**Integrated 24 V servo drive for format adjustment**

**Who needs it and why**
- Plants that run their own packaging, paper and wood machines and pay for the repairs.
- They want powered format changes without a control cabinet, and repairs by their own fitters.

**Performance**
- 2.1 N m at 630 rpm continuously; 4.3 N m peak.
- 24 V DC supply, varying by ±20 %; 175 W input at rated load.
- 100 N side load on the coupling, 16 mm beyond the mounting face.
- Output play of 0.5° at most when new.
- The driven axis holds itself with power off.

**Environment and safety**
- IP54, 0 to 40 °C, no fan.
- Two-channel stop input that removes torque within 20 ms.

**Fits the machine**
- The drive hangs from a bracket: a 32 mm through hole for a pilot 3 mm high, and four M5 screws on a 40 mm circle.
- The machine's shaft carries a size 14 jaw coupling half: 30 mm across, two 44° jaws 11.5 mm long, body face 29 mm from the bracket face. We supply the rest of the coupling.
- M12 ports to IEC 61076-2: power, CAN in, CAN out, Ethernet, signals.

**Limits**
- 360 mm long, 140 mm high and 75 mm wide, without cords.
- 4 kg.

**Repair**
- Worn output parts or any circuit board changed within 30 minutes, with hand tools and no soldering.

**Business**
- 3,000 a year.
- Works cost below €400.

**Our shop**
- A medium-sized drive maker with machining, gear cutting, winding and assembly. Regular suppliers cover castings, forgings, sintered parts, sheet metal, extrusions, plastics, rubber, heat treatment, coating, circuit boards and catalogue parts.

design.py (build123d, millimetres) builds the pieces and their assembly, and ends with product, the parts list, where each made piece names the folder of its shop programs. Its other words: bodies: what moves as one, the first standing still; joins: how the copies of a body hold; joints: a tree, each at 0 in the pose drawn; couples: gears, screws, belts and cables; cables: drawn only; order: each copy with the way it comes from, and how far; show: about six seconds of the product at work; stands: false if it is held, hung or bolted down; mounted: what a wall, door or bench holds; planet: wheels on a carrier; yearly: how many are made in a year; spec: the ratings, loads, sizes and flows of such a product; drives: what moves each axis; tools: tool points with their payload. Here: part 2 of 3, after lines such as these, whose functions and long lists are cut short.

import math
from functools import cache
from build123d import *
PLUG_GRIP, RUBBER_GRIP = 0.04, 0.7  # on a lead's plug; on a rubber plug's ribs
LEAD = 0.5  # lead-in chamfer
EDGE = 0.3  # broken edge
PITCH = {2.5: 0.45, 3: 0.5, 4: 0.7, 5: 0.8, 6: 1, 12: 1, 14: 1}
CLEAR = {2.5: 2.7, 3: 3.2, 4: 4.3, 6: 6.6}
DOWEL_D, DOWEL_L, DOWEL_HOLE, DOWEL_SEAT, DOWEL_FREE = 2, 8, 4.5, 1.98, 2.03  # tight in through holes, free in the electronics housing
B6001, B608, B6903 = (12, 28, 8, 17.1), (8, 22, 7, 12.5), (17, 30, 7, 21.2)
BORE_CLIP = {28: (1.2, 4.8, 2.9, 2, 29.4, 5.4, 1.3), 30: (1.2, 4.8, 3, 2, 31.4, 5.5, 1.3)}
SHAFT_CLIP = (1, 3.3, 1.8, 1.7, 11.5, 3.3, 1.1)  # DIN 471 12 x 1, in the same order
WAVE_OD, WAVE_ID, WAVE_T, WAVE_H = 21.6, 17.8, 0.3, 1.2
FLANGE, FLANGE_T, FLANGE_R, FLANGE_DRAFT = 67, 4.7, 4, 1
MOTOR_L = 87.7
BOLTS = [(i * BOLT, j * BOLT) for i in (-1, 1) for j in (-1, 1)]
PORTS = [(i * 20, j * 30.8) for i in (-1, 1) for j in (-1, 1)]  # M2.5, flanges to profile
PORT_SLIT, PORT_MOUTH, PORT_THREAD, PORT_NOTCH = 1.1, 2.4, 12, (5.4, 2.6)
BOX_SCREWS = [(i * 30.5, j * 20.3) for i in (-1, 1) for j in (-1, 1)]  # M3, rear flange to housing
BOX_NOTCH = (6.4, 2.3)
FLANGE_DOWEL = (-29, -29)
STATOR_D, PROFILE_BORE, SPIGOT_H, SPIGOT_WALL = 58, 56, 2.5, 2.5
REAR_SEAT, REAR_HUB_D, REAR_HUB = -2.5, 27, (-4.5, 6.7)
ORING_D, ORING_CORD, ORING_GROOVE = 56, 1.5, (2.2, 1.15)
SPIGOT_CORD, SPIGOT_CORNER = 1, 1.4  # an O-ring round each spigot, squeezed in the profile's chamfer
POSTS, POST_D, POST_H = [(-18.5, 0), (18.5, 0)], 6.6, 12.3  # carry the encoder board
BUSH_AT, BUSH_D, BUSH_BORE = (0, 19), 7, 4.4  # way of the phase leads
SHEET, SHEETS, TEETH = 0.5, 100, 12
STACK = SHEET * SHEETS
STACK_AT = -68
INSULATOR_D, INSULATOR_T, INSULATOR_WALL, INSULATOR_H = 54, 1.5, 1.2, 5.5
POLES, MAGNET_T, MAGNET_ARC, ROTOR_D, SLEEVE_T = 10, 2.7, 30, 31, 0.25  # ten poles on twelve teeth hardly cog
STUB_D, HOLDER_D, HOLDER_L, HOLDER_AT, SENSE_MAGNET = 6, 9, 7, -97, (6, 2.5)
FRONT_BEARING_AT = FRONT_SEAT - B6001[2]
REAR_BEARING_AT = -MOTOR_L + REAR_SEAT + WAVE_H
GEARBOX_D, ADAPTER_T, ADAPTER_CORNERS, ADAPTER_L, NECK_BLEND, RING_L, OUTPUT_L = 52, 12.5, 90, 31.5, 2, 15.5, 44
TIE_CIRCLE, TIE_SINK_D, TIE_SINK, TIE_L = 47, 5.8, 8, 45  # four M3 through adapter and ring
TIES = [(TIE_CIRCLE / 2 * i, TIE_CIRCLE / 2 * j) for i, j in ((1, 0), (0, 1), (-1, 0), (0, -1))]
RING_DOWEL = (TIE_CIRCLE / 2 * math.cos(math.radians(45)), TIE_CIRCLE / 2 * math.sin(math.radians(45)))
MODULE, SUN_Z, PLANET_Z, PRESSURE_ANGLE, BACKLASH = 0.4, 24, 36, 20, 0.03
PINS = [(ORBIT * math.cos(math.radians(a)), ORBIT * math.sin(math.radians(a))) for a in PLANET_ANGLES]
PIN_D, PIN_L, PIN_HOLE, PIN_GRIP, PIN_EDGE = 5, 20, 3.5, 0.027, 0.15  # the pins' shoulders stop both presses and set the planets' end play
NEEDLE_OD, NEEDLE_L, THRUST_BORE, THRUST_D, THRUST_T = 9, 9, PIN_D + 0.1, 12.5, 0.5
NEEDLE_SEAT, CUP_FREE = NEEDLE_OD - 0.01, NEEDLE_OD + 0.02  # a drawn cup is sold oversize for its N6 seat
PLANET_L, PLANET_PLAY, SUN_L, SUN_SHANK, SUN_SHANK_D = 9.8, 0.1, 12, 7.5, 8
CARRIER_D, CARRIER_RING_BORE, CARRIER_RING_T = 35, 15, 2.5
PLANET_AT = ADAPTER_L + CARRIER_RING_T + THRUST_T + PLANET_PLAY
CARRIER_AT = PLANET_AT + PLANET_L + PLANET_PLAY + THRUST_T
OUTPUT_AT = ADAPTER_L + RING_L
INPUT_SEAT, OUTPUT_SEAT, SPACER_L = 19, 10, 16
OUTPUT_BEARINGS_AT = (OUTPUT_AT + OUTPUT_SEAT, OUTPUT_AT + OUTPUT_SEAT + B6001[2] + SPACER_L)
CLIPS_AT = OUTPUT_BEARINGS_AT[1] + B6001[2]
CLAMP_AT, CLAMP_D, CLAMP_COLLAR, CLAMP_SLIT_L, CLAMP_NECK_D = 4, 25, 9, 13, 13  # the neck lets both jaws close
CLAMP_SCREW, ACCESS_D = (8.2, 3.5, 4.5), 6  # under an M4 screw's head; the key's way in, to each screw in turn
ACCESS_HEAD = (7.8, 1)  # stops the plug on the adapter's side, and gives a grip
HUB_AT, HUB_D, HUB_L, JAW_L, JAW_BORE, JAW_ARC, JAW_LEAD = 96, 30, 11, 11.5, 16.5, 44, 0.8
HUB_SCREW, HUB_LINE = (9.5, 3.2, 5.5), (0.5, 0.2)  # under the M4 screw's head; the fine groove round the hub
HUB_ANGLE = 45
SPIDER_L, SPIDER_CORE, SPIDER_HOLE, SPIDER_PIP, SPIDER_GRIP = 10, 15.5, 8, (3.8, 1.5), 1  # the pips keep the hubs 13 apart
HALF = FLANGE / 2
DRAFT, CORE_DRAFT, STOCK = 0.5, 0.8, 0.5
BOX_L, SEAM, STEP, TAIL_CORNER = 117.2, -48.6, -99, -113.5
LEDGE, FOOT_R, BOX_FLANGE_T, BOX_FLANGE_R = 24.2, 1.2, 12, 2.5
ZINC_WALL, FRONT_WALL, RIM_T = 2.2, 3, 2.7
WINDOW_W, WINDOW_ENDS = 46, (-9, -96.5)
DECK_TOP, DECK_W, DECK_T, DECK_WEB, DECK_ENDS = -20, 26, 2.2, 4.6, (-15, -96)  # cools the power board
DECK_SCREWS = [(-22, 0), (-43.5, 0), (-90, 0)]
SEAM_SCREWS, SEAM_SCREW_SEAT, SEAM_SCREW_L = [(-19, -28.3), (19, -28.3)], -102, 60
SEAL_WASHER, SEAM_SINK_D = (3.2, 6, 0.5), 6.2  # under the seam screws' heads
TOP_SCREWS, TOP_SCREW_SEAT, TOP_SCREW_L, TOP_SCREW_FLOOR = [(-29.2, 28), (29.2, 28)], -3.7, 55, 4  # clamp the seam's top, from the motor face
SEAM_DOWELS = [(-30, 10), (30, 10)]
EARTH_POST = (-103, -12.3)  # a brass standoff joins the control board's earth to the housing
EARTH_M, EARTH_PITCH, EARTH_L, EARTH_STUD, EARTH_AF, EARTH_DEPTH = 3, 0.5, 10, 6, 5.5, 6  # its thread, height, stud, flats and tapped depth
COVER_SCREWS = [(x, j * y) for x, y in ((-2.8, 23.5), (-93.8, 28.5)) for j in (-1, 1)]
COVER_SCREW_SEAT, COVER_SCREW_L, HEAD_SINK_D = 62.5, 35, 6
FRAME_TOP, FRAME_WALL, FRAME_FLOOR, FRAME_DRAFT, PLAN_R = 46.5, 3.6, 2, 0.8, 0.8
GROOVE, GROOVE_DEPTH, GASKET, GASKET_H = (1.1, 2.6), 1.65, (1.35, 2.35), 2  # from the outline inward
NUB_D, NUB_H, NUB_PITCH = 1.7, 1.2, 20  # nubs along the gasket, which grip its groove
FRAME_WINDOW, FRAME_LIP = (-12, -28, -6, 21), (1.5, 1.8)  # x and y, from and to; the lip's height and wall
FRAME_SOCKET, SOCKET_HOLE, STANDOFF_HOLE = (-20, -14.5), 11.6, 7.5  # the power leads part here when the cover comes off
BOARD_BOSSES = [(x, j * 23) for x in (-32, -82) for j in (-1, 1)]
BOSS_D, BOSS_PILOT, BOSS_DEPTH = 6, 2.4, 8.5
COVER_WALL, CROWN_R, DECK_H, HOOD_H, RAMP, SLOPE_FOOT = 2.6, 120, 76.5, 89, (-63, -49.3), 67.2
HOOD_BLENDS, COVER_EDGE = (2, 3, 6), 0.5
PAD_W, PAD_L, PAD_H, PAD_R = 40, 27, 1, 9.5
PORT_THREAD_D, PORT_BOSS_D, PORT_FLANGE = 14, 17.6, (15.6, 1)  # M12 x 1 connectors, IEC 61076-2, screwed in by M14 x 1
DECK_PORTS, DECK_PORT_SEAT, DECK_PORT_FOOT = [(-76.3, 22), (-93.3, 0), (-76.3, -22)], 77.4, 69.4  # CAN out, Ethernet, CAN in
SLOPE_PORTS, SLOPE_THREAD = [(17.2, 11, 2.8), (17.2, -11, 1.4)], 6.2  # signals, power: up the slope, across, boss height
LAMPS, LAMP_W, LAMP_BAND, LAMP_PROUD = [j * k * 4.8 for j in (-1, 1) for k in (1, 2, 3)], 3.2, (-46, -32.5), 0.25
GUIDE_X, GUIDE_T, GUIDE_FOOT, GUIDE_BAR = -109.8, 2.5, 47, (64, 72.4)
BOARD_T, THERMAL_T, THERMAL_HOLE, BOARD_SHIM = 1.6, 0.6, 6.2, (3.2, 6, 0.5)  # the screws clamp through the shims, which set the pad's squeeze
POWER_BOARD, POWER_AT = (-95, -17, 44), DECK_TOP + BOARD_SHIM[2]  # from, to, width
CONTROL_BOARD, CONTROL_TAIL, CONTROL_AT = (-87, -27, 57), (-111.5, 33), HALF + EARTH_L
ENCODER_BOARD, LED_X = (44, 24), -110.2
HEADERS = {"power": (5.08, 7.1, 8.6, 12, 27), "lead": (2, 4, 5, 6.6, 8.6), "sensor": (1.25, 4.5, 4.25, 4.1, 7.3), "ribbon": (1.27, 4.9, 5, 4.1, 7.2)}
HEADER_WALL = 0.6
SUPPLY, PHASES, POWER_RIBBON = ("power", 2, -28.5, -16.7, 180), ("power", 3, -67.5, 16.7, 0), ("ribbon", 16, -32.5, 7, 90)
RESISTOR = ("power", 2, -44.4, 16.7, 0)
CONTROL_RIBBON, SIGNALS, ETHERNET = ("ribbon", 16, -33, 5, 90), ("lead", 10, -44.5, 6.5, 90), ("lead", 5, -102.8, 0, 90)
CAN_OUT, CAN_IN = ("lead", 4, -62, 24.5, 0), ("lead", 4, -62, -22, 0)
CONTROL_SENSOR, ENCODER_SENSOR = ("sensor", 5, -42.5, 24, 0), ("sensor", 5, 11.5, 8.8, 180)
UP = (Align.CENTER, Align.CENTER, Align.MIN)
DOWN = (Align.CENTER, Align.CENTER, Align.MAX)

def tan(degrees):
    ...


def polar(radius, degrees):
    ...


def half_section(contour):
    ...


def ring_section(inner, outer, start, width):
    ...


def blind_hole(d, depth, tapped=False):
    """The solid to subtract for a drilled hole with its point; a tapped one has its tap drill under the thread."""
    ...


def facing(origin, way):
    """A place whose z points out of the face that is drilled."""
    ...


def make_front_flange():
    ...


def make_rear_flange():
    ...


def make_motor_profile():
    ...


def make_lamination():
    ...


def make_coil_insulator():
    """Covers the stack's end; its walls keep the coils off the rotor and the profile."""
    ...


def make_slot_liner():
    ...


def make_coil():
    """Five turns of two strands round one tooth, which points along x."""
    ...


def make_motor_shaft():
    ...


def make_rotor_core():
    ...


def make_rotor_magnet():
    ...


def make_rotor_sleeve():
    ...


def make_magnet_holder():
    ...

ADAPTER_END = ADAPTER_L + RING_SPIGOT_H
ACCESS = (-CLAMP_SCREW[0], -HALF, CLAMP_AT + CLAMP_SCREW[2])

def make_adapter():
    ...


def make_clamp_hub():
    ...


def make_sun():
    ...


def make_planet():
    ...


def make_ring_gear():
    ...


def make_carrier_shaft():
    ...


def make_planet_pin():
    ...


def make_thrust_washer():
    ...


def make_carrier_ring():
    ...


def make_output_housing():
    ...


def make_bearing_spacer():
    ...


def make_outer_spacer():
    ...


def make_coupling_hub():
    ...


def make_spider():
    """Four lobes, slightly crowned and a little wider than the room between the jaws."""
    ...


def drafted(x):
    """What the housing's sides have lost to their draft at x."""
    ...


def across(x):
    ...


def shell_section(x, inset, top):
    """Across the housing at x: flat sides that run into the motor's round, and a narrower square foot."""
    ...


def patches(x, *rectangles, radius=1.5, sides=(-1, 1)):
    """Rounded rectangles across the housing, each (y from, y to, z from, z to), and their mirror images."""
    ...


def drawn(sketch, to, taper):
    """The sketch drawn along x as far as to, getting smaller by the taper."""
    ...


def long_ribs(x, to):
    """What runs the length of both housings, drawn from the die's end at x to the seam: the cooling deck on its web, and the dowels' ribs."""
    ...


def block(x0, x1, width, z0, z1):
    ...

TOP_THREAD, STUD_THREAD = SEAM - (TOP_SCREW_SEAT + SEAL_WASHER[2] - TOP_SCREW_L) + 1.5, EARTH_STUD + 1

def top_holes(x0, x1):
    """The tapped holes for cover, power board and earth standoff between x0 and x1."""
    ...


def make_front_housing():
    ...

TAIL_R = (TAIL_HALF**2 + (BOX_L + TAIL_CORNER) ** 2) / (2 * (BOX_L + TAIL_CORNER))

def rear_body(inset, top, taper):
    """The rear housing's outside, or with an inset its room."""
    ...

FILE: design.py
@cache
def rear_housing_room():
    start = SEAM + STOCK
    with BuildPart() as room:
        add(rear_body(ZINC_WALL, HALF - RIM_T, CORE_DRAFT))
        add(long_ribs(-BOX_L, start), mode=Mode.SUBTRACT)
        y, z = SEAM_SCREWS[1]
        add(drawn(patches(-BOX_L, (y - 5, HALF, -HALF - 2, z + 5), radius=4.5), SEAM_SCREW_SEAT + 3, 1.5), mode=Mode.SUBTRACT)
        y, z = TOP_SCREWS[1]
        add(drawn(patches(-BOX_L, (y - 4.3, HALF + 2, z - 4.3, HALF + 2), radius=3.5), start, CORE_DRAFT), mode=Mode.SUBTRACT)
        x, y = EARTH_POST
        add(drawn(patches(-BOX_L, (y - 3.8, y + 3.8, 23, HALF + 2), radius=3, sides=[1]), x + 3.2, 2), mode=Mode.SUBTRACT)
        x, y = COVER_SCREWS[3]
        add(drawn(patches(STEP, (y - 3.2, HALF + 2, 21.5, HALF + 2)), x + 3.2, 2), mode=Mode.SUBTRACT)
        add(drawn(patches(start, (-WINDOW_W / 2, WINDOW_W / 2, HALF - RIM_T - 3, HALF + 5), radius=1), WINDOW_ENDS[1], CORE_DRAFT))
    return room.part


@cache
def rear_housing_casting():
    with BuildPart() as casting:
        add(rear_body(0, HALF + STOCK + drafted(-BOX_L - SEAM), DRAFT))
        add(rear_housing_room(), mode=Mode.SUBTRACT)
        with Locations(*[facing((SEAM_SCREW_SEAT, y, z), (-1, 0, 0)) for y, z in SEAM_SCREWS]):
            Cone(SEAM_SINK_D / 2, SEAM_SINK_D / 2 + 0.3, 12, align=UP, mode=Mode.SUBTRACT)
    return casting.part


def make_rear_housing():
    outside = shell_section(SEAM, 0, FLANGE).wire()
    on_outside = lambda spot: outside.distance_to(spot) < 0.02
    with BuildPart() as housing:
        add(rear_housing_casting())
        add(block(-BOX_L - 1, SEAM, 2 * FLANGE, -FLANGE, HALF), mode=Mode.INTERSECT)  # seam and top are milled
        chamfer(housing.faces().sort_by(Axis.X)[-1].outer_wire().edges().filter_by(lambda e: on_outside(e.center())), EDGE)  # the seam's line
        add(block(DECK_ENDS[1], SEAM, DECK_W + 4, DECK_TOP, DECK_TOP + 3), mode=Mode.SUBTRACT)
        with Locations(*[facing((SEAM_SCREW_SEAT, y, z), (-1, 0, 0)) for y, z in SEAM_SCREWS]):
            Cylinder(CLEAR[3] / 2, 4, align=DOWN, mode=Mode.SUBTRACT)
        for spots, hole in ((SEAM_DOWELS, blind_hole(DOWEL_FREE, DOWEL_HOLE)), (TOP_SCREWS, blind_hole(3, TOP_THREAD, True))):
            with Locations(*[facing((SEAM, y, z), (1, 0, 0)) for y, z in spots]):
                add(hole, mode=Mode.SUBTRACT)
        add(top_holes(-BOX_L, SEAM), mode=Mode.SUBTRACT)
    return housing.part


# ================================================================ frame and cover
def plan(inset, z, round_screws=False, radius=PLAN_R):
    """The box seen from above, inset from its outline; the seals' way passes inside the four screws."""
    side = lambda x, half: (x, half - drafted(x) - inset, radius)
    tail = LEDGE - drafted(TAIL_CORNER) - inset
    corner = (-BOX_L + TAIL_R - math.sqrt((TAIL_R - inset) ** 2 - tail**2), tail, radius)
    half = [corner, side(STEP + inset, LEDGE), side(STEP + inset, HALF), side(-inset, HALF)]
    if round_screws:
        (front_x, front_y), (rear_x, rear_y) = COVER_SCREWS[1], COVER_SCREWS[3]
        keep, turn = CLEAR[3] / 2 + 0.1 + inset, 1.2 + 0.7 * inset
        half[2:3] = [(STEP + inset, rear_y - keep, radius), (rear_x + keep, rear_y - keep, turn), side(rear_x + keep, HALF)]
        half += [(-inset, front_y + keep, radius), (front_x - keep, front_y + keep, turn), (front_x - keep, front_y - keep, turn), (-inset, front_y - keep, radius)]
    corners = [(x, -y, r) for x, y, r in half] + half[::-1]
    with BuildSketch(Plane.XY.offset(z)) as outline:
        with BuildLine():
            Polyline(*[(x, y) for x, y, _ in corners])
            ThreePointArc(corner[:2], (-BOX_L + inset, 0), corners[0][:2])
        make_face()
        for size in {r for _, _, r in corners}:
            fillet([v for v in outline.vertices() if any(r == size and math.hypot(v.X - x, v.Y - y) < 0.01 for x, y, r in corners)], size)
    return outline.sketch


def seal_band(insets, z):
    with BuildSketch(Plane.XY.offset(z)) as band:
        add(plan(insets[0], 0, True, 0.6))
        add(plan(insets[1], 0, True, 0.6), mode=Mode.SUBTRACT)
    return band.sketch


def make_gasket():
    middle = plan(sum(GASKET) / 2, GASKET_H / 2, True, 0.6)
    runs = [(edge, round(edge.length / NUB_PITCH)) for edge in middle.edges()]
    with BuildPart() as nub:
        Cylinder(NUB_D / 2, NUB_H)
        chamfer(nub.edges().filter_by(GeomType.CIRCLE), EDGE)
    with BuildPart() as gasket:
        extrude(seal_band(GASKET, 0), GASKET_H)
        with Locations(*[edge @ ((k + 0.5) / nubs) for edge, nubs in runs for k in range(nubs)]):
            add(nub.part)
    return gasket.part


FRAME_PARTING = HALF + FRAME_FLOOR


def make_frame():
    (front, back, left, right), (lip_h, lip_wall) = FRAME_WINDOW, FRAME_LIP
    with BuildPart() as frame:
        extrude(plan(0, HALF), FRAME_FLOOR)
        extrude(plan(0, FRAME_PARTING), FRAME_TOP - FRAME_PARTING, taper=FRAME_DRAFT)
        chamfer(frame.faces().sort_by(Axis.Z)[-1].edges(), EDGE)  # the seam's line under the cover
        extrude(plan(FRAME_WALL, FRAME_TOP, True, 0.5), FRAME_PARTING - FRAME_TOP, taper=FRAME_DRAFT, mode=Mode.SUBTRACT)
        for z in (HALF, FRAME_TOP - GROOVE_DEPTH):
            extrude(seal_band(GROOVE, z), GROOVE_DEPTH, mode=Mode.SUBTRACT)
        with BuildSketch(Plane.XY.offset(HALF - lip_h)):  # the lip finds the housing's window
            with Locations(((front + back) / 2, 0)):
                RectangleRounded(front - back + 2 * lip_wall, WINDOW_W - 0.4, 4)
                RectangleRounded(front - back, 2 * right, 4 - lip_wall, mode=Mode.SUBTRACT)
        extrude(amount=lip_h)
        with BuildSketch(Plane.XY.offset(HALF)):
            with Locations(((front + back) / 2, (left + right) / 2)):
                RectangleRounded(front - back, right - left, 4 - lip_wall)
            with Locations(FRAME_SOCKET):
                RectangleRounded(SOCKET_HOLE, SOCKET_HOLE, EDGE)
            with Locations(EARTH_POST):
                Circle(STANDOFF_HOLE / 2)
        extrude(amount=FRAME_FLOOR, taper=-1, mode=Mode.SUBTRACT)
        with Locations(*[(x, y, CONTROL_AT) for x, y in BOARD_BOSSES]):
            Cone(BOSS_D / 2 + 0.15, BOSS_D / 2, CONTROL_AT - FRAME_PARTING, align=DOWN)
            Cone(BOSS_PILOT / 2 - 0.08, BOSS_PILOT / 2, BOSS_DEPTH, align=DOWN, mode=Mode.SUBTRACT)
        with Locations(*[(x, y, HALF) for x, y in COVER_SCREWS]):
            Cone(CLEAR[3] / 2, CLEAR[3] / 2 + 0.12, FRAME_TOP - HALF, align=UP, mode=Mode.SUBTRACT)
    return frame.part


SLOPE = Plane((0, 0, SLOPE_FOOT), x_dir=(-1, 0, 1), z_dir=(1, 0, 1))  # x up the slope
SLOPE_SEATS = [SLOPE.location * Pos(up, -y, high) for up, y, high in SLOPE_PORTS]
DECK_SEATS = [Pos(x, y, DECK_PORT_SEAT) for x, y in DECK_PORTS]


def crown(x, top):
    reach = HALF + 2
    sag = CROWN_R - math.sqrt(CROWN_R**2 - reach**2)
    with BuildSketch(across(x)) as section:
        with BuildLine():
            ThreePointArc((-reach, top - sag), (0, top), (reach, top - sag))
            Polyline((reach, top - sag), (reach, HALF), (-reach, HALF), (-reach, top - sag))
        make_face()
    return section.sketch.face()


def roof(inset):
    """All that lies under the crowned deck, the ramp, the hood and its slope."""
    shift = inset * tan(22.5)
    stations = ((-BOX_L - 2, DECK_H), (RAMP[0] + shift, DECK_H), (RAMP[1] + shift, HOOD_H), (2, HOOD_H))
    with BuildPart(mode=Mode.PRIVATE) as under:
        loft([crown(x, top - inset) for x, top in stations], ruled=True)
        split(bisect_by=SLOPE.offset(-inset), keep=Keep.BOTTOM)
        creases = under.edges().filter_by(lambda e: e.geom_type != GeomType.LINE and abs(e.center().Y) < 1 and e.center().X > -BOX_L).sort_by(Axis.X)
        for middle, blend in zip([e.center() for e in creases], (HOOD_BLENDS[0] + inset, max(HOOD_BLENDS[1] - inset, 1), HOOD_BLENDS[2] - inset)):
            fillet(under.edges().sort_by(lambda e: (e.center() - middle).length)[0], blend)
    return under.part


@cache
def cover_room():
    with BuildPart() as room:
        loft([plan(COVER_WALL + 0.1 + (z - FRAME_TOP) * tan(DRAFT + 0.1), z, True, 0.7) for z in (FRAME_TOP, HOOD_H)], ruled=True)
        add(roof(COVER_WALL), mode=Mode.INTERSECT)
        with Locations(*[(x, y, DECK_PORT_FOOT) for x, y in DECK_PORTS]):
            Cone(PORT_BOSS_D / 2, PORT_BOSS_D / 2 + 0.2, DECK_H - DECK_PORT_FOOT, align=UP, mode=Mode.SUBTRACT)
        for seat in SLOPE_SEATS:  # bosses for the threads, filled up to the roof so that the core draws
            foot = Plane(seat).offset(-SLOPE_THREAD)
            add(Solid.make_cone(PORT_BOSS_D / 2, PORT_BOSS_D / 2 + 0.1, SLOPE_THREAD, foot), mode=Mode.SUBTRACT)
            add(Solid.make_loft([Pos(0, 0, rise) * Wire.make_circle(PORT_BOSS_D / 2 - less, foot) for rise, less in ((0, 0.3), (4, 0.15))]), mode=Mode.SUBTRACT)
            add(Solid.make_cone(PORT_THREAD_D / 2 - 0.7, 1.9, SLOPE_THREAD - 2, foot))
    return room.part


def lamp_band(widths, clearance=0.0):
    """The six windows: bands that cross the cover's rear edge at 45 degrees."""
    low, high = LAMP_BAND[0] + clearance, LAMP_BAND[1] - clearance
    section = lambda y, z, width: Face(Wire.make_polygon([(low - z, y - width / 2, z), (high - z, y - width / 2, z), (high - z, y + width / 2, z), (low - z, y + width / 2, z)]))
    return [Solid.make_loft([section(y, z, w).outer_wire() for z, w in zip((GUIDE_BAR[0], DECK_H + 2), widths)], ruled=True) for y in LAMPS]


@cache
def cover_moulding():
    """The cover as it leaves the mould, its ports cored for the tap's drill; those on the slope are only hollowed from inside."""
    inset = (FRAME_TOP - FRAME_PARTING) * tan(FRAME_DRAFT)
    with BuildPart() as cover:
        extrude(plan(inset, FRAME_TOP, radius=1.4), HOOD_H + 2 - FRAME_TOP, taper=DRAFT)
        walls = cover.part
        add(roof(0), mode=Mode.INTERSECT)
        fillet([e for e in cover.edges() if e.bounding_box().min.Z > SLOPE_FOOT - 1 and walls.shell().distance_to(e.center()) < 0.01 and abs(e.tangent_at(0.5).Z) < 0.9], COVER_EDGE)
        with BuildPart(mode=Mode.PRIVATE) as pad:
            with BuildSketch(SLOPE.offset(-1)) as outline:
                with Locations((PAD_L, 0)):
                    Rectangle(PAD_L + 2, PAD_W, align=(Align.MAX, Align.CENTER))
                fillet(outline.vertices().group_by(Axis.X)[-1], PAD_R)
            extrude(amount=PAD_H + 1)
            add(walls, mode=Mode.INTERSECT)
        add(pad.part)
        with Locations(*SLOPE_SEATS):
            Cone(PORT_BOSS_D / 2 + 0.2, PORT_BOSS_D / 2, 3.5, align=DOWN)
        with Locations(*DECK_SEATS):
            Cone(PORT_BOSS_D / 2 + 0.3, PORT_BOSS_D / 2, 6, align=DOWN)
        add(cover_room(), mode=Mode.SUBTRACT)
        add(lamp_band((LAMP_W, LAMP_W + 0.3)), mode=Mode.SUBTRACT)
        with Locations(*[(x, y, COVER_SCREW_SEAT) for x, y in COVER_SCREWS]):
            Cone(HEAD_SINK_D / 2, HEAD_SINK_D / 2 + 0.15, 15, align=UP, mode=Mode.SUBTRACT)
            Cone(CLEAR[3] / 2, CLEAR[3] / 2 + 0.15, COVER_SCREW_SEAT - FRAME_TOP, align=DOWN, mode=Mode.SUBTRACT)
        with Locations(*DECK_SEATS):
            Cone(PORT_THREAD_D / 2 - 0.9, PORT_THREAD_D / 2 - 0.7, 8.5, align=DOWN, mode=Mode.SUBTRACT)
    return cover.part


def make_cover():
    with BuildPart() as cover:
        add(cover_moulding())
        with Locations(*SLOPE_SEATS, *DECK_SEATS):
            Cylinder(PORT_THREAD_D / 2, 8.5, align=DOWN, mode=Mode.SUBTRACT)
    return cover.part


def make_light_guide():
    """Six light pipes on a bar; their heads fill the cover's windows."""
    low, high = LAMP_BAND[0] + 0.1, LAMP_BAND[1] - 0.1
    top, back, knee = DECK_H + 1, GUIDE_X - GUIDE_T, DECK_H - COVER_WALL
    with BuildPart() as guide:
        with BuildSketch(across(GUIDE_X)):
            with Locations(*[(y, GUIDE_FOOT) for y in LAMPS]):
                Rectangle(LAMP_W, top - GUIDE_FOOT, align=(Align.CENTER, Align.MIN))
            with Locations((0, DECK_H + LAMP_PROUD - CROWN_R)):
                Circle(CROWN_R, mode=Mode.INTERSECT)
        extrude(amount=8, both=True, taper=0.7)
        with BuildSketch(Plane.XZ):
            Polygon((GUIDE_X, GUIDE_FOOT), (GUIDE_X, knee - (high - knee - GUIDE_X)), (high - knee, knee), (high - top, top), (low - top, top), (back, low - back), (back, GUIDE_FOOT), align=None)
        extrude(amount=HALF, both=True, mode=Mode.INTERSECT)
        extrude(plan(0.1, GUIDE_FOOT), top - GUIDE_FOOT, mode=Mode.INTERSECT)
        with BuildSketch(across(GUIDE_X)):
            with Locations((0, GUIDE_BAR[0])):
                Rectangle(2 * max(LAMPS), GUIDE_BAR[1] - GUIDE_BAR[0], align=(Align.CENTER, Align.MIN))
        extrude(amount=-GUIDE_T, taper=1)
    return guide.part


# ================================================================ boards
def power_board_outline():
    start, end, width = POWER_BOARD
    half = [(end, width / 2), (start + 4, width / 2), (start, width / 2 - 4)]
    return half + [(x, -y) for x, y in half[::-1]]


def control_board_outline():
    start, end, width = CONTROL_BOARD
    half = [(end, width / 2), (start, width / 2), (start, CONTROL_TAIL[1] / 2), (CONTROL_TAIL[0], CONTROL_TAIL[1] / 2)]
    return half + [(x, -y) for x, y in half[::-1]]


def encoder_board_outline():
    return [(i * ENCODER_BOARD[0] / 2, j * ENCODER_BOARD[1] / 2) for i, j in ((-1, -1), (1, -1), (1, 1), (-1, 1))]


BOARD_R = 1.5


def board(outline, holes, hole_d, thickness=BOARD_T):
    with BuildPart() as bare:
        with BuildSketch() as shape:
            Polygon(*outline, align=None)
            fillet(shape.vertices(), BOARD_R)
            with Locations(*holes):
                Circle(hole_d / 2, mode=Mode.SUBTRACT)
        extrude(amount=thickness)
    return bare.part


def make_power_board():
    return board(power_board_outline(), DECK_SCREWS, CLEAR[3])


def make_control_board():
    return board(control_board_outline(), [*BOARD_BOSSES, EARTH_POST], CLEAR[3])


def make_encoder_board():
    return board(encoder_board_outline(), POSTS, CLEAR[2.5])


def thermal_pad_outline():
    start, end, _ = POWER_BOARD
    return [(start, -DECK_W / 2), (end, -DECK_W / 2), (end, DECK_W / 2), (start, DECK_W / 2)]


def make_thermal_pad():
    return board(thermal_pad_outline(), DECK_SCREWS, THERMAL_HOLE, THERMAL_T)


# ================================================================ bought pieces
def make_socket_screw(d, length):
    head, key = {2.5: (4.5, 2), 3: (5.5, 2.5), 4: (7, 3), 6: (10, 5)}[d]
    with BuildPart() as screw:
        revolve(half_section([(0, -length), (d, -length, d / 9), (d, 0), (head, 0), (head, d, d / 10), (0, d)]), Axis.Z)
        with BuildSketch(Plane.XY.offset(d)):
            RegularPolygon(key / 2, 6, major_radius=False)
        extrude(amount=-0.55 * d, mode=Mode.SUBTRACT)
    return screw.part


def make_pan_screw(d, length, head, high, point=0.3):
    with BuildPart() as screw:
        revolve(half_section([(0, -length), (max(d - 2 * point, 0.6), -length), (d, point - length), (d, 0), (head, 0), (head, 0.45 * high), (0.85 * head, 0.8 * high), (0.57 * head, high), (0, high)]), Axis.Z)
        with Locations((0, 0, high)):
            for turn in (0, 90):
                Box(head / 2, head / 8, 0.6 * high, rotation=(0, 0, turn), align=DOWN, mode=Mode.SUBTRACT)
    return screw.part


def make_pin(d, length):
    with BuildPart() as pin:
        revolve(half_section([(0, 0), (d, 0, d / 10), (d, length, d / 10), (0, length)]), Axis.Z)
    return pin.part


def make_washer(inner, outer, thickness):
    with BuildPart() as washer:
        revolve(ring_section(inner, outer, 0, thickness), Axis.Z)
    return washer.part


def ball_track(bearing, play=0.0):
    bore, outside, width, _ = bearing
    return Pos(0, 0, width / 2) * Solid.make_torus((bore + outside) / 4, 0.12 * (outside - bore) + play)


def make_inner_ring(bearing):
    bore, _, width, land = bearing
    with BuildPart() as ring:
        revolve(half_section([(bore, 0, EDGE), (land, 0), (land, width), (bore, width, EDGE)]), Axis.Z)
        add(ball_track(bearing, 0.03), mode=Mode.SUBTRACT)
    return ring.part


def make_outer_ring(bearing):
    """With its balls and both seals."""
    _, outside, width, land = bearing
    seal = outside - (outside - land) / 2.5
    with BuildPart() as ring:
        revolve(half_section([(land + 0.1, EDGE), (seal, EDGE), (seal, 0), (outside, 0, EDGE), (outside, width, EDGE), (seal, width), (seal, width - EDGE), (land + 0.1, width - EDGE)]), Axis.Z)
        add(ball_track(bearing))
    return ring.part


NEEDLE_D, NEEDLES, CUP_WALL = 1.5, 10, 0.5


def make_needle_cup():
    with BuildPart() as cup:
        Cylinder(CUP_FREE / 2, NEEDLE_L)
        fillet(cup.edges().filter_by(GeomType.CIRCLE), 0.8 * CUP_WALL)
        Cylinder(NEEDLE_OD / 2 - CUP_WALL, NEEDLE_L - 2 * CUP_WALL, mode=Mode.SUBTRACT)
        Cylinder(PIN_D / 2 + 0.2 * NEEDLE_D, NEEDLE_L, mode=Mode.SUBTRACT)  # the lips keep the cage in
    return Pos(0, 0, NEEDLE_L / 2) * cup.part


def make_needles():
    middle, room = (PIN_D + NEEDLE_D) / 2, NEEDLE_L - 2 * CUP_WALL
    with BuildPart() as needles:
        Cylinder(middle + 0.25 * NEEDLE_D, room - 0.2)
        Cylinder(middle - 0.2 * NEEDLE_D, room, mode=Mode.SUBTRACT)
        with PolarLocations(middle, NEEDLES):
            Cylinder(NEEDLE_D / 2 - 0.01, room - 0.4 * NEEDLE_D - 0.6)
    return Pos(0, 0, NEEDLE_L / 2) * needles.part


def make_bore_circlip(bore):
    thickness, lug, back, hole, groove, gap, _ = BORE_CLIP[bore]
    outer = groove / 2
    reach, aside = outer - lug + hole, gap / 2 + hole
    turn = math.asin(aside / reach)
    with BuildPart() as ring:
        with BuildSketch() as flat:
            Circle(outer + back)
            with Locations((0, -0.2 * back)):
                Circle(outer - 0.8 * back, mode=Mode.SUBTRACT)
            with Locations(Rot(0, 0, math.degrees(turn)) * Pos(-gap / 4, -outer)):
                Rectangle(2 * hole + gap / 2, 2 * lug)
            mirror(about=Plane.YZ)
            Circle(outer, mode=Mode.INTERSECT)
            Rectangle(gap, 2 * outer, align=(Align.CENTER, Align.MAX), mode=Mode.SUBTRACT)
            fillet(flat.vertices(), 0.2 * back)
            with Locations(*[(side * aside, -reach * math.cos(turn)) for side in (-1, 1)]):
                Circle(hole / 2, mode=Mode.SUBTRACT)
        extrude(amount=thickness)
    return ring.part


def make_shaft_circlip():
    thickness, lug, back, hole, groove, gap, _ = SHAFT_CLIP
    inner, aside = groove / 2, gap / 2 + hole
    with BuildPart() as ring:
        with BuildSketch() as flat:
            with Locations((0, 0.2 * back)):
                Circle(inner + 0.8 * back)
            with Locations((-aside, -0.6 * inner), (aside, -0.6 * inner)):
                Rectangle(2 * hole, inner + lug, align=(Align.CENTER, Align.MAX))
            Circle(inner + lug, mode=Mode.INTERSECT)
            Circle(inner, mode=Mode.SUBTRACT)
            Rectangle(gap, inner + 2 * lug, align=(Align.CENTER, Align.MAX), mode=Mode.SUBTRACT)
            fillet(flat.vertices(), 0.15 * back)
            with Locations(*[(side * aside, -math.sqrt((inner + lug - hole) ** 2 - aside**2)) for side in (-1, 1)]):
                Circle(hole / 2, mode=Mode.SUBTRACT)
        extrude(amount=thickness)
    return ring.part


def make_wave_washer():
    wave = (WAVE_H - WAVE_T) / 2
    rim = lambda d: Edge.make_spline([(*polar(d / 2, a), wave + wave * math.cos(math.radians(3 * a))) for a in range(0, 360, 10)], periodic=True)
    with BuildPart() as washer:
        extrude(Face.make_surface_from_curves(rim(WAVE_ID), rim(WAVE_OD)), amount=WAVE_T, dir=(0, 0, 1))
    return washer.part


def make_oring(inner, cord):
    with BuildPart() as ring:
        Torus((inner + cord) / 2, cord / 2)
    return ring.part


def make_lead_bush():
    with BuildPart() as bush:
        revolve(half_section([(BUSH_BORE, -1.5), (BUSH_D - 1, -1.5), (BUSH_D + 1, -0.3), (BUSH_D + 1, 0), (BUSH_D + 0.2, 0), (BUSH_D + 0.2, FLANGE_T), (BUSH_D + 2, FLANGE_T), (BUSH_D + 2, FLANGE_T + 1, EDGE), (BUSH_BORE, FLANGE_T + 1, EDGE)]), Axis.Z)
    return bush.part


def make_access_plug():
    with BuildPart() as plug:
        ribs = [corner for z in (0, -1.7, -3.4) for corner in ((ACCESS_D + RUBBER_GRIP, z), (ACCESS_D + RUBBER_GRIP, z - 0.6), (ACCESS_D - 0.4, z - 1.7))]
        head_d, head_h = ACCESS_HEAD
        revolve(half_section([(0, head_h), (head_d, head_h, EDGE), (head_d, 0, EDGE / 2), *ribs, (0, -5.1)]), Axis.Z)
    return plug.part


def make_earth_standoff():
    with BuildPart() as standoff:
        Cylinder(0.59 * EARTH_AF, EARTH_L, align=UP)
        chamfer(standoff.edges().filter_by(GeomType.CIRCLE), 0.08 * EARTH_AF)  # turned ends, which cut the hexagon's corners
        with BuildSketch():
            RegularPolygon(EARTH_AF / 2, 6, major_radius=False, rotation=30)
        extrude(amount=EARTH_L, mode=Mode.INTERSECT)
        with Locations((0, 0, EARTH_L)):
            Cylinder(EARTH_M / 2, EARTH_DEPTH, align=DOWN, mode=Mode.SUBTRACT)  # female thread, at its major diameter
        Cylinder(EARTH_M / 2 - 0.65 * EARTH_PITCH, 1.5 * EARTH_PITCH, align=DOWN)  # undercut
        with Locations((0, 0, -1.5 * EARTH_PITCH)):
            Cylinder(EARTH_M / 2, EARTH_STUD - 1.5 * EARTH_PITCH, align=DOWN)  # stud
        chamfer(standoff.edges().group_by(Axis.Z)[0], 0.6 * EARTH_PITCH)
    return standoff.part


M12, PORT_TAIL, SOCKET_DEPTH, PLUG_H = 12, 10.5, 8, 9.5
# contacts by their numbers in IEC 61076-2: the key lies along x, between 1 and 2; a socket is the mirror image of a plug
MALE, FEMALE = ({**{k + 1: polar(2.5, hand * (90 * k - 45)) for k in range(4)}, 5: (0, 0)} for hand in (1, -1))
SIGNAL_CONTACTS = [*[polar(2.75, 25 + 310 * k / 6) for k in range(7)], (0, 0)]


def make_socket_shell():
    with BuildPart() as shell:
        revolve(half_section([(M12, -PORT_TAIL), (PORT_THREAD_D, -PORT_TAIL, LEAD), (PORT_THREAD_D, 0), (PORT_FLANGE[0], 0), (PORT_FLANGE[0], PORT_FLANGE[1], EDGE), (M12, PORT_FLANGE[1], EDGE)]), Axis.Z)
    return shell.part


def make_socket_insert(contacts):
    floor, face = PORT_FLANGE[1] - SOCKET_DEPTH, PORT_FLANGE[1] - 0.6
    with BuildPart() as insert:
        revolve(half_section([(0, -PORT_TAIL - 1), (M12, -PORT_TAIL - 1), (M12, floor), (8.2, floor), (8.2, face, EDGE), (0, face)]), Axis.Z)
        with Locations(*[(x, y, face) for x, y in contacts]):
            Cylinder(0.7, 6, align=DOWN, mode=Mode.SUBTRACT)
        with Locations((4.1, 0, face)):
            Box(1.6, 1.2, 6, align=DOWN, mode=Mode.SUBTRACT)  # coding
    return insert.part


def make_plug_shell():
    with BuildPart() as shell:
        revolve(half_section([(10, -PORT_TAIL), (PORT_THREAD_D, -PORT_TAIL, LEAD), (PORT_THREAD_D, 0), (PORT_FLANGE[0], 0), (PORT_FLANGE[0], PORT_FLANGE[1], EDGE), (M12, PORT_FLANGE[1]), (M12, PLUG_H, LEAD), (10, PLUG_H)]), Axis.Z)
    return shell.part


def make_plug_insert(contacts):
    with BuildPart() as insert:
        revolve(half_section([(0, -PORT_TAIL - 1), (10, -PORT_TAIL - 1), (10, PLUG_H - 0.5), (8.4, PLUG_H - 0.5), (8.4, 0), (0, 0)]), Axis.Z)
        with Locations(*contacts):
            Cylinder(0.5, PLUG_H - 2.5, align=UP)
        with Locations((4, 0, 0)):
            Box(1.4, 1, PLUG_H - 0.5, align=UP)  # coding
    return insert.part


def make_screw_plug():
    """Closes an M12 socket."""
    with BuildPart() as plug:
        with BuildSketch(Plane.XY.offset(1.2)):
            RegularPolygon(13 / 2, 6, major_radius=False)
        extrude(amount=4.8)
        revolve(half_section([(0, 6), (15.2, 6, 1), (15.2, 0), (0, 0)]), Axis.Z, mode=Mode.INTERSECT)
        revolve(half_section([(0, 1.2), (13, 1.2), (13, 0), (M12, 0), (M12, -6, LEAD), (8.8, -6), (8.8, 0), (0, 0)]), Axis.Z)
        with Locations((0, 0, 6)):
            for turn in (20, 110):
                Box(8, 1.2, 2, rotation=(0, 0, turn), align=DOWN, mode=Mode.SUBTRACT)
    return plug.part


def make_knurled_cap():
    """Closes an M12 plug; its floor lies on the plug's rim."""
    with BuildPart() as cap:
        revolve(half_section([(0, 2.6), (14.8, 2.6, LEAD), (14.8, -6.5, EDGE), (M12, -6.5), (M12, 0), (0, 0)]), Axis.Z)
        with PolarLocations(14.8 / 2, 36):
            Box(0.55, 0.55, 20, rotation=(0, 0, 45), mode=Mode.SUBTRACT)
    return cap.part


def header_length(kind, ways):
    return (ways - 1) * HEADERS[kind][0] + HEADERS[kind][1]


def plug_section(kind, ways, z, grip=0.0):
    """The plug's outline with the rib that keys it."""
    length, width = header_length(kind, ways) - 2 * HEADER_WALL, HEADERS[kind][2] - 2 * HEADER_WALL + grip
    with BuildSketch(Plane.XY.offset(z)) as section:
        Rectangle(length, width)
        with Locations((0, width / 2)):
            Rectangle(length / 3, 2 * HEADER_WALL)
    return section.sketch


def make_board_socket(kind, ways, *_):
    _, _, width, high, _ = HEADERS[kind]
    with BuildPart() as socket:
        Box(header_length(kind, ways), width, high, align=UP)
        extrude(plug_section(kind, ways, high / 4), high, mode=Mode.SUBTRACT)
    return socket.part


def make_lead_plug(kind, ways, *_):
    _, _, width, high, top = HEADERS[kind]
    with BuildPart() as plug:
        extrude(plug_section(kind, ways, high / 4, PLUG_GRIP), top - high / 4)
        with Locations((0, 0, top)):
            Box(header_length(kind, ways), width, (top - high) / 2, align=DOWN)
    return plug.part


# a panel connector of 2 x 2 ways, with its origin on the frame's floor
SOCKET_W, SOCKET_ENDS, SOCKET_FLANGE, SOCKET_PITCH, BARB = SOCKET_HOLE - 0.2, (-9.5, 9), (14, 1.2), 4.2, 0.6
NOSE_W, NOSE_FOOT, NOSE_TOP = 9, 1.5, 15


def nose_section(grip=0.0):
    """The plug's outline with the rib that keys it."""
    with BuildSketch(Plane.XY.offset(NOSE_FOOT)) as section:
        Rectangle(NOSE_W, NOSE_W + grip)
        with Locations((0, NOSE_W / 2)):
            Rectangle(NOSE_W / 3, 2 * HEADER_WALL)
    return section.sketch


def make_frame_socket():
    """Its flange lies on the floor, and two arms snap out under it."""
    (foot, top), side, catch = SOCKET_ENDS, SOCKET_W / 2, -FRAME_FLOOR - 0.05
    with BuildPart() as socket:
        with Locations((0, 0, foot)):
            Box(SOCKET_W, SOCKET_W, top - foot, align=UP)
        Box(SOCKET_FLANGE[0], SOCKET_W + 1.2, SOCKET_FLANGE[1], align=UP)
        extrude(nose_section(), top, mode=Mode.SUBTRACT)
        with Locations(*[(way * side, 0, foot + 1) for way in (-1, 1)]):
            Box(3.2, 5, -foot - 1, align=UP, mode=Mode.SUBTRACT)
        with BuildSketch(Plane.XZ):
            Polygon((side - 0.8, foot), (side, foot), (side, foot + 3), (side + BARB, catch - 0.5), (side + BARB, catch), (side - 0.8, catch), align=None)
            mirror(about=Plane.YZ)
        extrude(amount=2, both=True)
    return socket.part


def make_power_lead_plug():
    with BuildPart() as plug:
        extrude(nose_section(PLUG_GRIP), NOSE_TOP - NOSE_FOOT)
        with Locations((0, 0, NOSE_TOP)):
            Box(SOCKET_W, SOCKET_W, (NOSE_TOP - SOCKET_ENDS[1]) / 2, align=DOWN)
    return plug.part


# ================================================================ places
AXIS_H = HALF
DRIVE = Plane((0, 0, AXIS_H), x_dir=(0, 0, 1), z_dir=(1, 0, 0)).location
BOX = Plane((-MOTOR_L, 0, AXIS_H), x_dir=(1, 0, 0), z_dir=(0, -1, 0)).location
FLIP = Rot(180, 0, 0)


def at(z, x=0.0, y=0.0):
    return DRIVE * Pos(x, y, z)


CLAMP = at(CLAMP_AT) * Rot(0, 0, 180)
HUB = at(HUB_AT) * Rot(0, 0, HUB_ANGLE)
CORNER_SEAT = SPIGOT_CORNER * (1 - math.sqrt(0.5))  # from the flange's face to the cord's middle
ENCODER_AT = -MOTOR_L - POST_H - BOARD_T
POWER_TOP, CONTROL_TOP = BOX * Pos(0, 0, POWER_AT + BOARD_T), BOX * Pos(0, 0, CONTROL_AT + BOARD_T)


def on(board_top, header):
    return board_top * Pos(*header[2:4]) * Rot(0, 0, header[4])


ENCODER_SOCKET = on(at(ENCODER_AT + BOARD_T), ENCODER_SENSOR) * Pos(0, HEADERS["sensor"][3] / 2, HEADERS["sensor"][2] / 2) * Rot(90, 0, 0)  # lies on its side
SENSOR_SOCKETS = [ENCODER_SOCKET, on(CONTROL_TOP, CONTROL_SENSOR)]
RIBBON_SOCKETS = [on(POWER_TOP, POWER_RIBBON), on(CONTROL_TOP, CONTROL_RIBBON)]
CAN_SOCKETS = [on(CONTROL_TOP, CAN_OUT), on(CONTROL_TOP, CAN_IN)]
FLOOR_SEAT = Pos(*FRAME_SOCKET, FRAME_PARTING)

if __name__ == "__main__":
    lamination, insulator, liner, coil, magnet = make_lamination(), make_coil_insulator(), make_slot_liner(), make_coil(), make_rotor_magnet()
    planet, cup, needles, pin, thrust = make_planet(), make_needle_cup(), make_needles(), make_planet_pin(), make_thrust_washer()
    output_inner, output_outer, gasket, dowel = make_inner_ring(B6001), make_outer_ring(B6001), make_gasket(), make_pin(DOWEL_D, DOWEL_L)
    flange_screw, box_screw, seam_screw, cover_screw = make_socket_screw(2.5, 12), make_socket_screw(3, 10), make_socket_screw(3, SEAM_SCREW_L), make_socket_screw(3, COVER_SCREW_L)
    tie_screw, bolt, clamp_screw, seal_washer = make_socket_screw(3, TIE_L), make_socket_screw(6, 16), make_socket_screw(4, 10), make_washer(*SEAL_WASHER)
    encoder_screw, power_screw, control_screw = make_pan_screw(2.5, 6, 5, 2.1), make_pan_screw(3, 8, 5.6, 2.4), make_pan_screw(2.9, 9.5, 5.5, 2.4, 2.3)
    board_shim, top_screw = make_washer(*BOARD_SHIM), make_socket_screw(3, TOP_SCREW_L)
    socket_shell, plug_shell, screw_plug, bore_circlip = make_socket_shell(), make_plug_shell(), make_screw_plug(), make_bore_circlip(B6001[1])
    ribbon_header, sensor_header, can_header = make_board_socket(*POWER_RIBBON), make_board_socket(*CONTROL_SENSOR), make_board_socket(*CAN_IN)

    ribbon_plug, sensor_plug, can_plug = make_lead_plug(*POWER_RIBBON), make_lead_plug(*CONTROL_SENSOR), make_lead_plug(*CAN_IN)
    assembly = Compound(children=[
        at(-MOTOR_L + FLANGE_T) * make_motor_profile(),  # Motor profile-1
        at(0) * make_front_flange(),  # Front flange-1
        at(-MOTOR_L) * make_rear_flange(),  # Rear flange-1
        *[at(STACK_AT + k * SHEET) * lamination for k in range(SHEETS)],  # Lamination
        *[place * insulator for place in (at(STACK_AT + STACK), at(STACK_AT) * FLIP)],  # Coil insulator
        *[at(STACK_AT - INSULATOR_T) * Rot(0, 0, (k + 0.5) * 360 / TEETH) * liner for k in range(TEETH)],  # Slot liner
        *[at(STACK_AT + STACK / 2) * Rot(0, 0, k * 360 / TEETH) * coil for k in range(TEETH)],  # Coil
        at(0) * make_motor_shaft(),  # Motor shaft-1
        at(STACK_AT) * make_rotor_core(),  # Rotor core-1
        *[at(STACK_AT) * Rot(0, 0, k * 360 / POLES) * magnet for k in range(POLES)],  # Rotor magnet
        at(STACK_AT) * make_rotor_sleeve(),  # Rotor sleeve-1
        at(FRONT_BEARING_AT) * make_inner_ring(B6001),  # Front bearing inner ring-1
        at(FRONT_BEARING_AT) * make_outer_ring(B6001),  # Front bearing outer ring-1
        at(FRONT_BEARING_AT - BORE_CLIP[28][0]) * bore_circlip,  # Bearing circlip-1
        at(REAR_BEARING_AT) * make_inner_ring(B608),  # Rear bearing inner ring-1
        at(REAR_BEARING_AT) * make_outer_ring(B608),  # Rear bearing outer ring-1
        at(-MOTOR_L + REAR_SEAT) * make_wave_washer(),  # Wave spring-1
        at(-MOTOR_L, *BUSH_AT) * make_lead_bush(),  # Lead bush-1
        *[at(-PORT_NOTCH[1], x, y) * flange_screw for x, y in PORTS],  # Flange screw
        *[at(-MOTOR_L + PORT_NOTCH[1], x, y) * FLIP * flange_screw for x, y in PORTS],  # Flange screw
        at(HOLDER_AT) * make_magnet_holder(),  # Magnet holder-1
        at(HOLDER_AT) * make_pin(*SENSE_MAGNET),  # Encoder magnet-1
        at(ENCODER_AT) * make_encoder_board(),  # Encoder board-1
        *[at(ENCODER_AT, x, y) * FLIP * encoder_screw for x, y in POSTS],  # Encoder screw
        at(-MOTOR_L + ORING_GROOVE[1] / 2) * make_oring(ORING_D, ORING_CORD),  # Housing O-ring-1
        at(-FLANGE_T - CORNER_SEAT) * make_oring(STATOR_D, SPIGOT_CORD),  # Front O-ring-1
        at(-MOTOR_L + FLANGE_T + CORNER_SEAT) * make_oring(PROFILE_BORE, SPIGOT_CORD),  # Rear O-ring-1
        BOX * make_front_housing(),  # Front housing-1
        BOX * make_rear_housing(),  # Rear housing-1
        at(-MOTOR_L - DOWEL_L / 2, *FLANGE_DOWEL) * dowel,  # Dowel-1
        *[at(-MOTOR_L + SEAM - DOWEL_L / 2, x, y) * dowel for x, y in SEAM_DOWELS],  # Dowel
        *[at(z - DOWEL_L / 2, *RING_DOWEL) * dowel for z in (ADAPTER_L, OUTPUT_AT)],  # Dowel
        *[at(-MOTOR_L + FLANGE_T - BOX_NOTCH[1], x, y) * box_screw for x, y in BOX_SCREWS],  # Housing screw
        *[at(-MOTOR_L + SEAM_SCREW_SEAT, x, y) * FLIP * seal_washer for x, y in SEAM_SCREWS],  # Sealing washer
        *[at(-MOTOR_L + SEAM_SCREW_SEAT - SEAL_WASHER[2], x, y) * FLIP * seam_screw for x, y in SEAM_SCREWS],  # Seam screw
        *[at(-MOTOR_L + TOP_SCREW_SEAT, x, y) * seal_washer for x, y in TOP_SCREWS],  # Sealing washer
        *[at(-MOTOR_L + TOP_SCREW_SEAT + SEAL_WASHER[2], x, y) * top_screw for x, y in TOP_SCREWS],  # Top seam screw
        BOX * Pos(0, 0, DECK_TOP) * make_thermal_pad(),  # Thermal pad-1
        *[BOX * Pos(x, y, DECK_TOP) * board_shim for x, y in DECK_SCREWS],  # Board shim
        BOX * Pos(0, 0, POWER_AT) * make_power_board(),  # Power board-1
        *[BOX * Pos(x, y, POWER_AT + BOARD_T) * power_screw for x, y in DECK_SCREWS],  # Power board screw
        BOX * make_frame(),  # Frame-1
        *[BOX * Pos(0, 0, z) * gasket for z in (HALF + GROOVE_DEPTH - GASKET_H, FRAME_TOP - GROOVE_DEPTH)],  # Gasket
        BOX * Pos(0, 0, CONTROL_AT) * make_control_board(),  # Control board-1
        *[BOX * Pos(x, y, CONTROL_AT + BOARD_T) * control_screw for x, y in BOARD_BOSSES],  # Control board screw
        BOX * Pos(*EARTH_POST, HALF) * make_earth_standoff(),  # Earth standoff-1
        CONTROL_TOP * Pos(*EARTH_POST) * make_pan_screw(3, 6, 5.6, 2.4),  # Earth screw-1
        BOX * FLOOR_SEAT * make_frame_socket(),  # Frame socket-1
        BOX * FLOOR_SEAT * make_power_lead_plug(),  # Power lead plug-1
        on(POWER_TOP, SUPPLY) * make_board_socket(*SUPPLY),  # Supply header-1
        on(POWER_TOP, SUPPLY) * make_lead_plug(*SUPPLY),  # Supply lead plug-1
        on(POWER_TOP, PHASES) * make_board_socket(*PHASES),  # Phase header-1
        on(POWER_TOP, PHASES) * make_lead_plug(*PHASES),  # Phase lead plug-1
        on(POWER_TOP, RESISTOR) * make_board_socket(*RESISTOR),  # Resistor header-1
        on(POWER_TOP, RESISTOR) * make_lead_plug(*RESISTOR),  # Resistor lead plug-1
        *[place * ribbon_header for place in RIBBON_SOCKETS],  # Ribbon header
        *[place * ribbon_plug for place in RIBBON_SOCKETS],  # Ribbon lead plug
        *[place * sensor_header for place in SENSOR_SOCKETS],  # Encoder header
        *[place * sensor_plug for place in SENSOR_SOCKETS],  # Encoder lead plug
        *[place * can_header for place in CAN_SOCKETS],  # CAN header
        *[place * can_plug for place in CAN_SOCKETS],  # CAN lead plug
        on(CONTROL_TOP, SIGNALS) * make_board_socket(*SIGNALS),  # Signal header-1
        on(CONTROL_TOP, SIGNALS) * make_lead_plug(*SIGNALS),  # Signal lead plug-1
        on(CONTROL_TOP, ETHERNET) * make_board_socket(*ETHERNET),  # Ethernet header-1
        on(CONTROL_TOP, ETHERNET) * make_lead_plug(*ETHERNET),  # Ethernet lead plug-1
        BOX * make_cover(),  # Cover-1
        BOX * make_light_guide(),  # Light guide-1
        *[BOX * Pos(x, y, COVER_SCREW_SEAT) * cover_screw for x, y in COVER_SCREWS],  # Cover screw
        BOX * DECK_SEATS[0] * socket_shell,  # CAN socket-1
        BOX * DECK_SEATS[0] * make_socket_insert(FEMALE.values()),  # CAN socket insert-1
        BOX * DECK_SEATS[1] * socket_shell,  # Ethernet socket-1
        BOX * DECK_SEATS[1] * make_socket_insert([FEMALE[k] for k in (1, 2, 3, 4)]),  # Ethernet socket insert-1
        BOX * DECK_SEATS[2] * plug_shell,  # CAN plug-1
        BOX * DECK_SEATS[2] * make_plug_insert(MALE.values()),  # CAN plug insert-1
        BOX * SLOPE_SEATS[0] * socket_shell,  # Signal socket-1
        BOX * SLOPE_SEATS[0] * make_socket_insert(SIGNAL_CONTACTS),  # Signal socket insert-1
        BOX * SLOPE_SEATS[1] * plug_shell,  # Power plug-1
        BOX * SLOPE_SEATS[1] * make_plug_insert([MALE[k] for k in (1, 2, 3, 4)]),  # Power plug insert-1
        *[BOX * seat * Pos(0, 0, PORT_FLANGE[1]) * screw_plug for seat in DECK_SEATS[:2]],  # Screw plug
        BOX * DECK_SEATS[2] * Pos(0, 0, PLUG_H) * make_knurled_cap(),  # Knurled cap-1
        at(0) * make_adapter(),  # Adapter-1
        *[at(-FLANGE_T, x, y) * FLIP * bolt for x, y in BOLTS],  # Gearbox bolt
        DRIVE * facing(ACCESS, (0, -1, 0)) * make_access_plug(),  # Access plug-1
        at(INPUT_SEAT) * make_inner_ring(B6903),  # Input bearing inner ring-1
        at(INPUT_SEAT) * make_outer_ring(B6903),  # Input bearing outer ring-1
        at(INPUT_SEAT + B6903[2]) * make_bore_circlip(30),  # Input bearing circlip-1
        CLAMP * make_clamp_hub(),  # Clamp hub-1
        *[hub * facing(screw, (0, 1, 0)) * clamp_screw for hub, screw in ((CLAMP, CLAMP_SCREW), (at(CLAMP_AT), CLAMP_SCREW), (HUB, HUB_SCREW))],  # Clamp screw
        at(ADAPTER_END) * make_sun(),  # Sun-1
        at(ADAPTER_L) * make_ring_gear(),  # Ring gear-1
        *[at(PLANET_AT, x, y) * Rot(0, 0, 180 / PLANET_Z) * planet for x, y in PINS],  # Planet
        *[at(PLANET_AT + (PLANET_L - NEEDLE_L) / 2, x, y) * cup for x, y in PINS],  # Needle cup
        *[at(PLANET_AT + (PLANET_L - NEEDLE_L) / 2, x, y) * needles for x, y in PINS],  # Needles
        *[at(ADAPTER_L, x, y) * pin for x, y in PINS],  # Planet pin
        *[at(z, x, y) * thrust for z in (CARRIER_AT - THRUST_T, ADAPTER_L + CARRIER_RING_T) for x, y in PINS],  # Thrust washer
        at(ADAPTER_L) * make_carrier_ring(),  # Carrier ring-1
        at(CARRIER_AT) * make_carrier_shaft(),  # Carrier shaft-1
        at(OUTPUT_AT) * make_output_housing(),  # Output housing-1
        *[at(z) * output_inner for z in OUTPUT_BEARINGS_AT],  # Output bearing inner ring
        *[at(z) * output_outer for z in OUTPUT_BEARINGS_AT],  # Output bearing outer ring
        at(OUTPUT_BEARINGS_AT[0] + B6001[2]) * make_bearing_spacer(),  # Bearing spacer-1
        at(OUTPUT_BEARINGS_AT[0] + B6001[2]) * make_outer_spacer(),  # Outer spacer-1
        at(CLIPS_AT) * bore_circlip,  # Bearing circlip-2
        at(CLIPS_AT) * make_shaft_circlip(),  # Shaft circlip-1
        *[at(TIE_SINK, x, y) * FLIP * tie_screw for x, y in TIES],  # Tie screw
        HUB * make_coupling_hub(),  # Coupling hub-1
        HUB * Pos(0, 0, HUB_L + SPIDER_PIP[1] + SPIDER_L / 2) * make_spider(),  # Spider-1
    ])


def world(place, x=0.0, y=0.0, z=0.0):
    return [round(v, 2) for v in (place * Pos(x, y, z)).position]


def way(place, x, y, z):
    return [round(b - a, 3) for a, b in zip(place.position, (place * Pos(x, y, z)).position)]


def copies(name, *numbers):
    return [f"{name}-{k}" for k in (numbers if len(numbers) > 1 else range(1, numbers[0] + 1))]


def put(names, source=None, travel=15, **more):
    names = [names] if isinstance(names, str) else names
    return {"put": names, **({"from": source, "travel": travel} if source else {}), **more}


def bearing(name):
    return [f"{name} bearing inner ring-1", f"{name} bearing outer ring-1"]


def made(name, material, finish, *threads, **more):
    return {name: {"folder": name.lower().replace(" ", "_"), "material": material, "finish": finish, **({"threads": list(threads)} if threads else {}), **more}}


def sold(name, as_sold, material, finish, grams, *threads, **more):
    return {name: {"bought": as_sold, "material": material, "finish": finish, "grams": grams, **({"threads": list(threads)} if threads else {}), **more}}


def thread(male, d, start, end):
    return {"male": male, "d": d, "pitch": PITCH[d], "from": [0, 0, start], "to": [0, 0, end]}


def connector(name, as_sold, male, capped=True):
    mating = thread(True, M12, PLUG_H, PORT_FLANGE[1] + 1) if male else thread(False, M12, PORT_FLANGE[1], PORT_FLANGE[1] - SOCKET_DEPTH)
    return {**sold(name, as_sold, "brass, nickel plated", "nickel", 10 if male else 5, thread(True, PORT_THREAD_D, 0, -PORT_TAIL), *[mating] * capped),
            **sold(f"{name} insert", as_sold, "PA6-GF30", "black plastic", 2)}


def header_pair(name, as_sold, grams):
    return {**sold(f"{name} header", f"keyed board header, {as_sold}", "PA66, tinned brass", "#e6e2d2 plastic", grams),
            **sold(f"{name} lead plug", f"keyed crimp plug, {as_sold}", "PA66, tinned bronze", "#e6e2d2 plastic", grams)}


def point(place, spot, heading):
    return ["frame", world(place, *spot), way(place, *Vector(heading).normalized())]


def pin_of(socket, header, k):
    """Where lead k enters the plug in that socket, in the box."""
    kind, ways = header[:2]
    return (BOX.inverse() * socket * Pos((k - (ways - 1) / 2) * HEADERS[kind][0], 0, HEADERS[kind][4])).position


def tail_of(seat, contact):
    return (seat * Pos(*contact, -PORT_TAIL - 1)).position


def shell_of(seat, degrees):
    """Where a port's earth lead leaves its shell."""
    return (seat * Pos(*polar(PORT_THREAD_D / 2 - LEAD, degrees), -PORT_TAIL)).position


def way_of(row, column, z):
    """One of the frame socket's four ways."""
    return (FLOOR_SEAT * Pos(column * SOCKET_PITCH / 2, row * SOCKET_PITCH / 2, z)).position


def lead(d, colour, *through):
    return {"d": d, "finish": f"{colour} plastic", "through": list(through)}


def bends(d, *corners):
    """The points of a lead that runs straight from corner to corner of the box, and turns on BEND diameters."""
    corners = [Vector(corner) for corner in corners]
    runs = [(b - a).normalized() for a, b in zip(corners, corners[1:])]
    through = [point(BOX, corners[0], runs[0])]
    for corner, before, after in zip(corners[1:], runs, runs[1:]):
        half = before.get_angle(after) / 2
        crest = corner + (after - before).normalized() * BEND * d * (1 / math.cos(math.radians(half)) - 1)
        through += [point(BOX, corner - before * BEND * d * tan(half), before), *[point(BOX, crest, before + after)] * (half > 25), point(BOX, corner + after * BEND * d * tan(half), after)]
    return [*through, point(BOX, corners[-1], runs[-1])]


def flat_loop(d, level, plan_corners, *leads):
    """Leads (colour, start, end) that come down, lie one over another in a loop, and go on down into their plug."""
    levels = [level + k * (d + 0.05) for k in range(len(leads))]
    return [lead(d, colour, *bends(d, start, *[(x, y, z) for x, y in ((start.X, start.Y), *plan_corners, (end.X, end.Y))], end)) for z, (colour, start, end) in zip(levels, leads)]


def upright_loop(d, colour, start, drop, side_corners, end, aside=0):
    """A lead from a port on the slope, folded under the hood; one from lower on the slope passes behind the others. Its first fold may lie aside, to let another cross."""
    lower = SLOPE_PORTS[0][0] - SLOPE.to_local_coords(start).X
    return lead(d, colour, *bends(d, start, start - SLOPE.z_dir * (drop + 0.7 * lower), *[(x, end.Y + aside * (k == 0), z) for k, (x, z) in enumerate(side_corners)], end))


def can_leads(seat, contacts, socket, side):
    """A-coded: 3 is the ground, 4 CAN high and 5 CAN low; 1, the shield, lies on the shell."""
    starts = [shell_of(seat, 0), *[tail_of(seat, contacts[number]) for number in (5, 4, 3)]]
    ends = [pin_of(socket, CAN_OUT, k) for k in (3, 2, 1, 0)]
    corners = [(-95.5, seat.position.Y), (-95.5, 13 * side), (-51, 13 * side), (-51, ends[0].Y)]
    return flat_loop(THIN, 58, corners, *zip(("green", "blue", "white", "black"), starts, ends))


def ethernet_leads():
    """D-coded: 1 and 3 send, 2 and 4 receive. Each pair is twisted"""
    starts = [shell_of(DECK_SEATS[1], 200), *[tail_of(DECK_SEATS[1], FEMALE[number]) for number in (4, 2, 3, 1)]]
    ends = [pin_of(on(CONTROL_TOP, ETHERNET), ETHERNET, k) for k in range(ETHERNET[1])]
    return flat_loop(THIN, 57.5, [(-62, 10.5), (-62, -9), (ETHERNET[2], -11.5)], *zip(("green", "blue", "white", "orange", "yellow"), starts, ends))


def signal_leads():
    """The shells of both ports on the slope, then the eight contacts."""
    starts = [shell_of(SLOPE_SEATS[1], -90), shell_of(SLOPE_SEATS[0], 90), *[tail_of(SLOPE_SEATS[0], contact) for contact in sorted(SIGNAL_CONTACTS, key=lambda c: -c[1])]]
    fold = [(-33, 81), (-53, 80), (-53, 71), (-29, 71), (-29, 63), (SIGNALS[2], 63)]
    return [upright_loop(THIN, colour, start, 6, fold, pin_of(on(CONTROL_TOP, SIGNALS), SIGNALS, k)) for k, (colour, start) in enumerate(zip(("green", "green", *COLOURS), starts))]
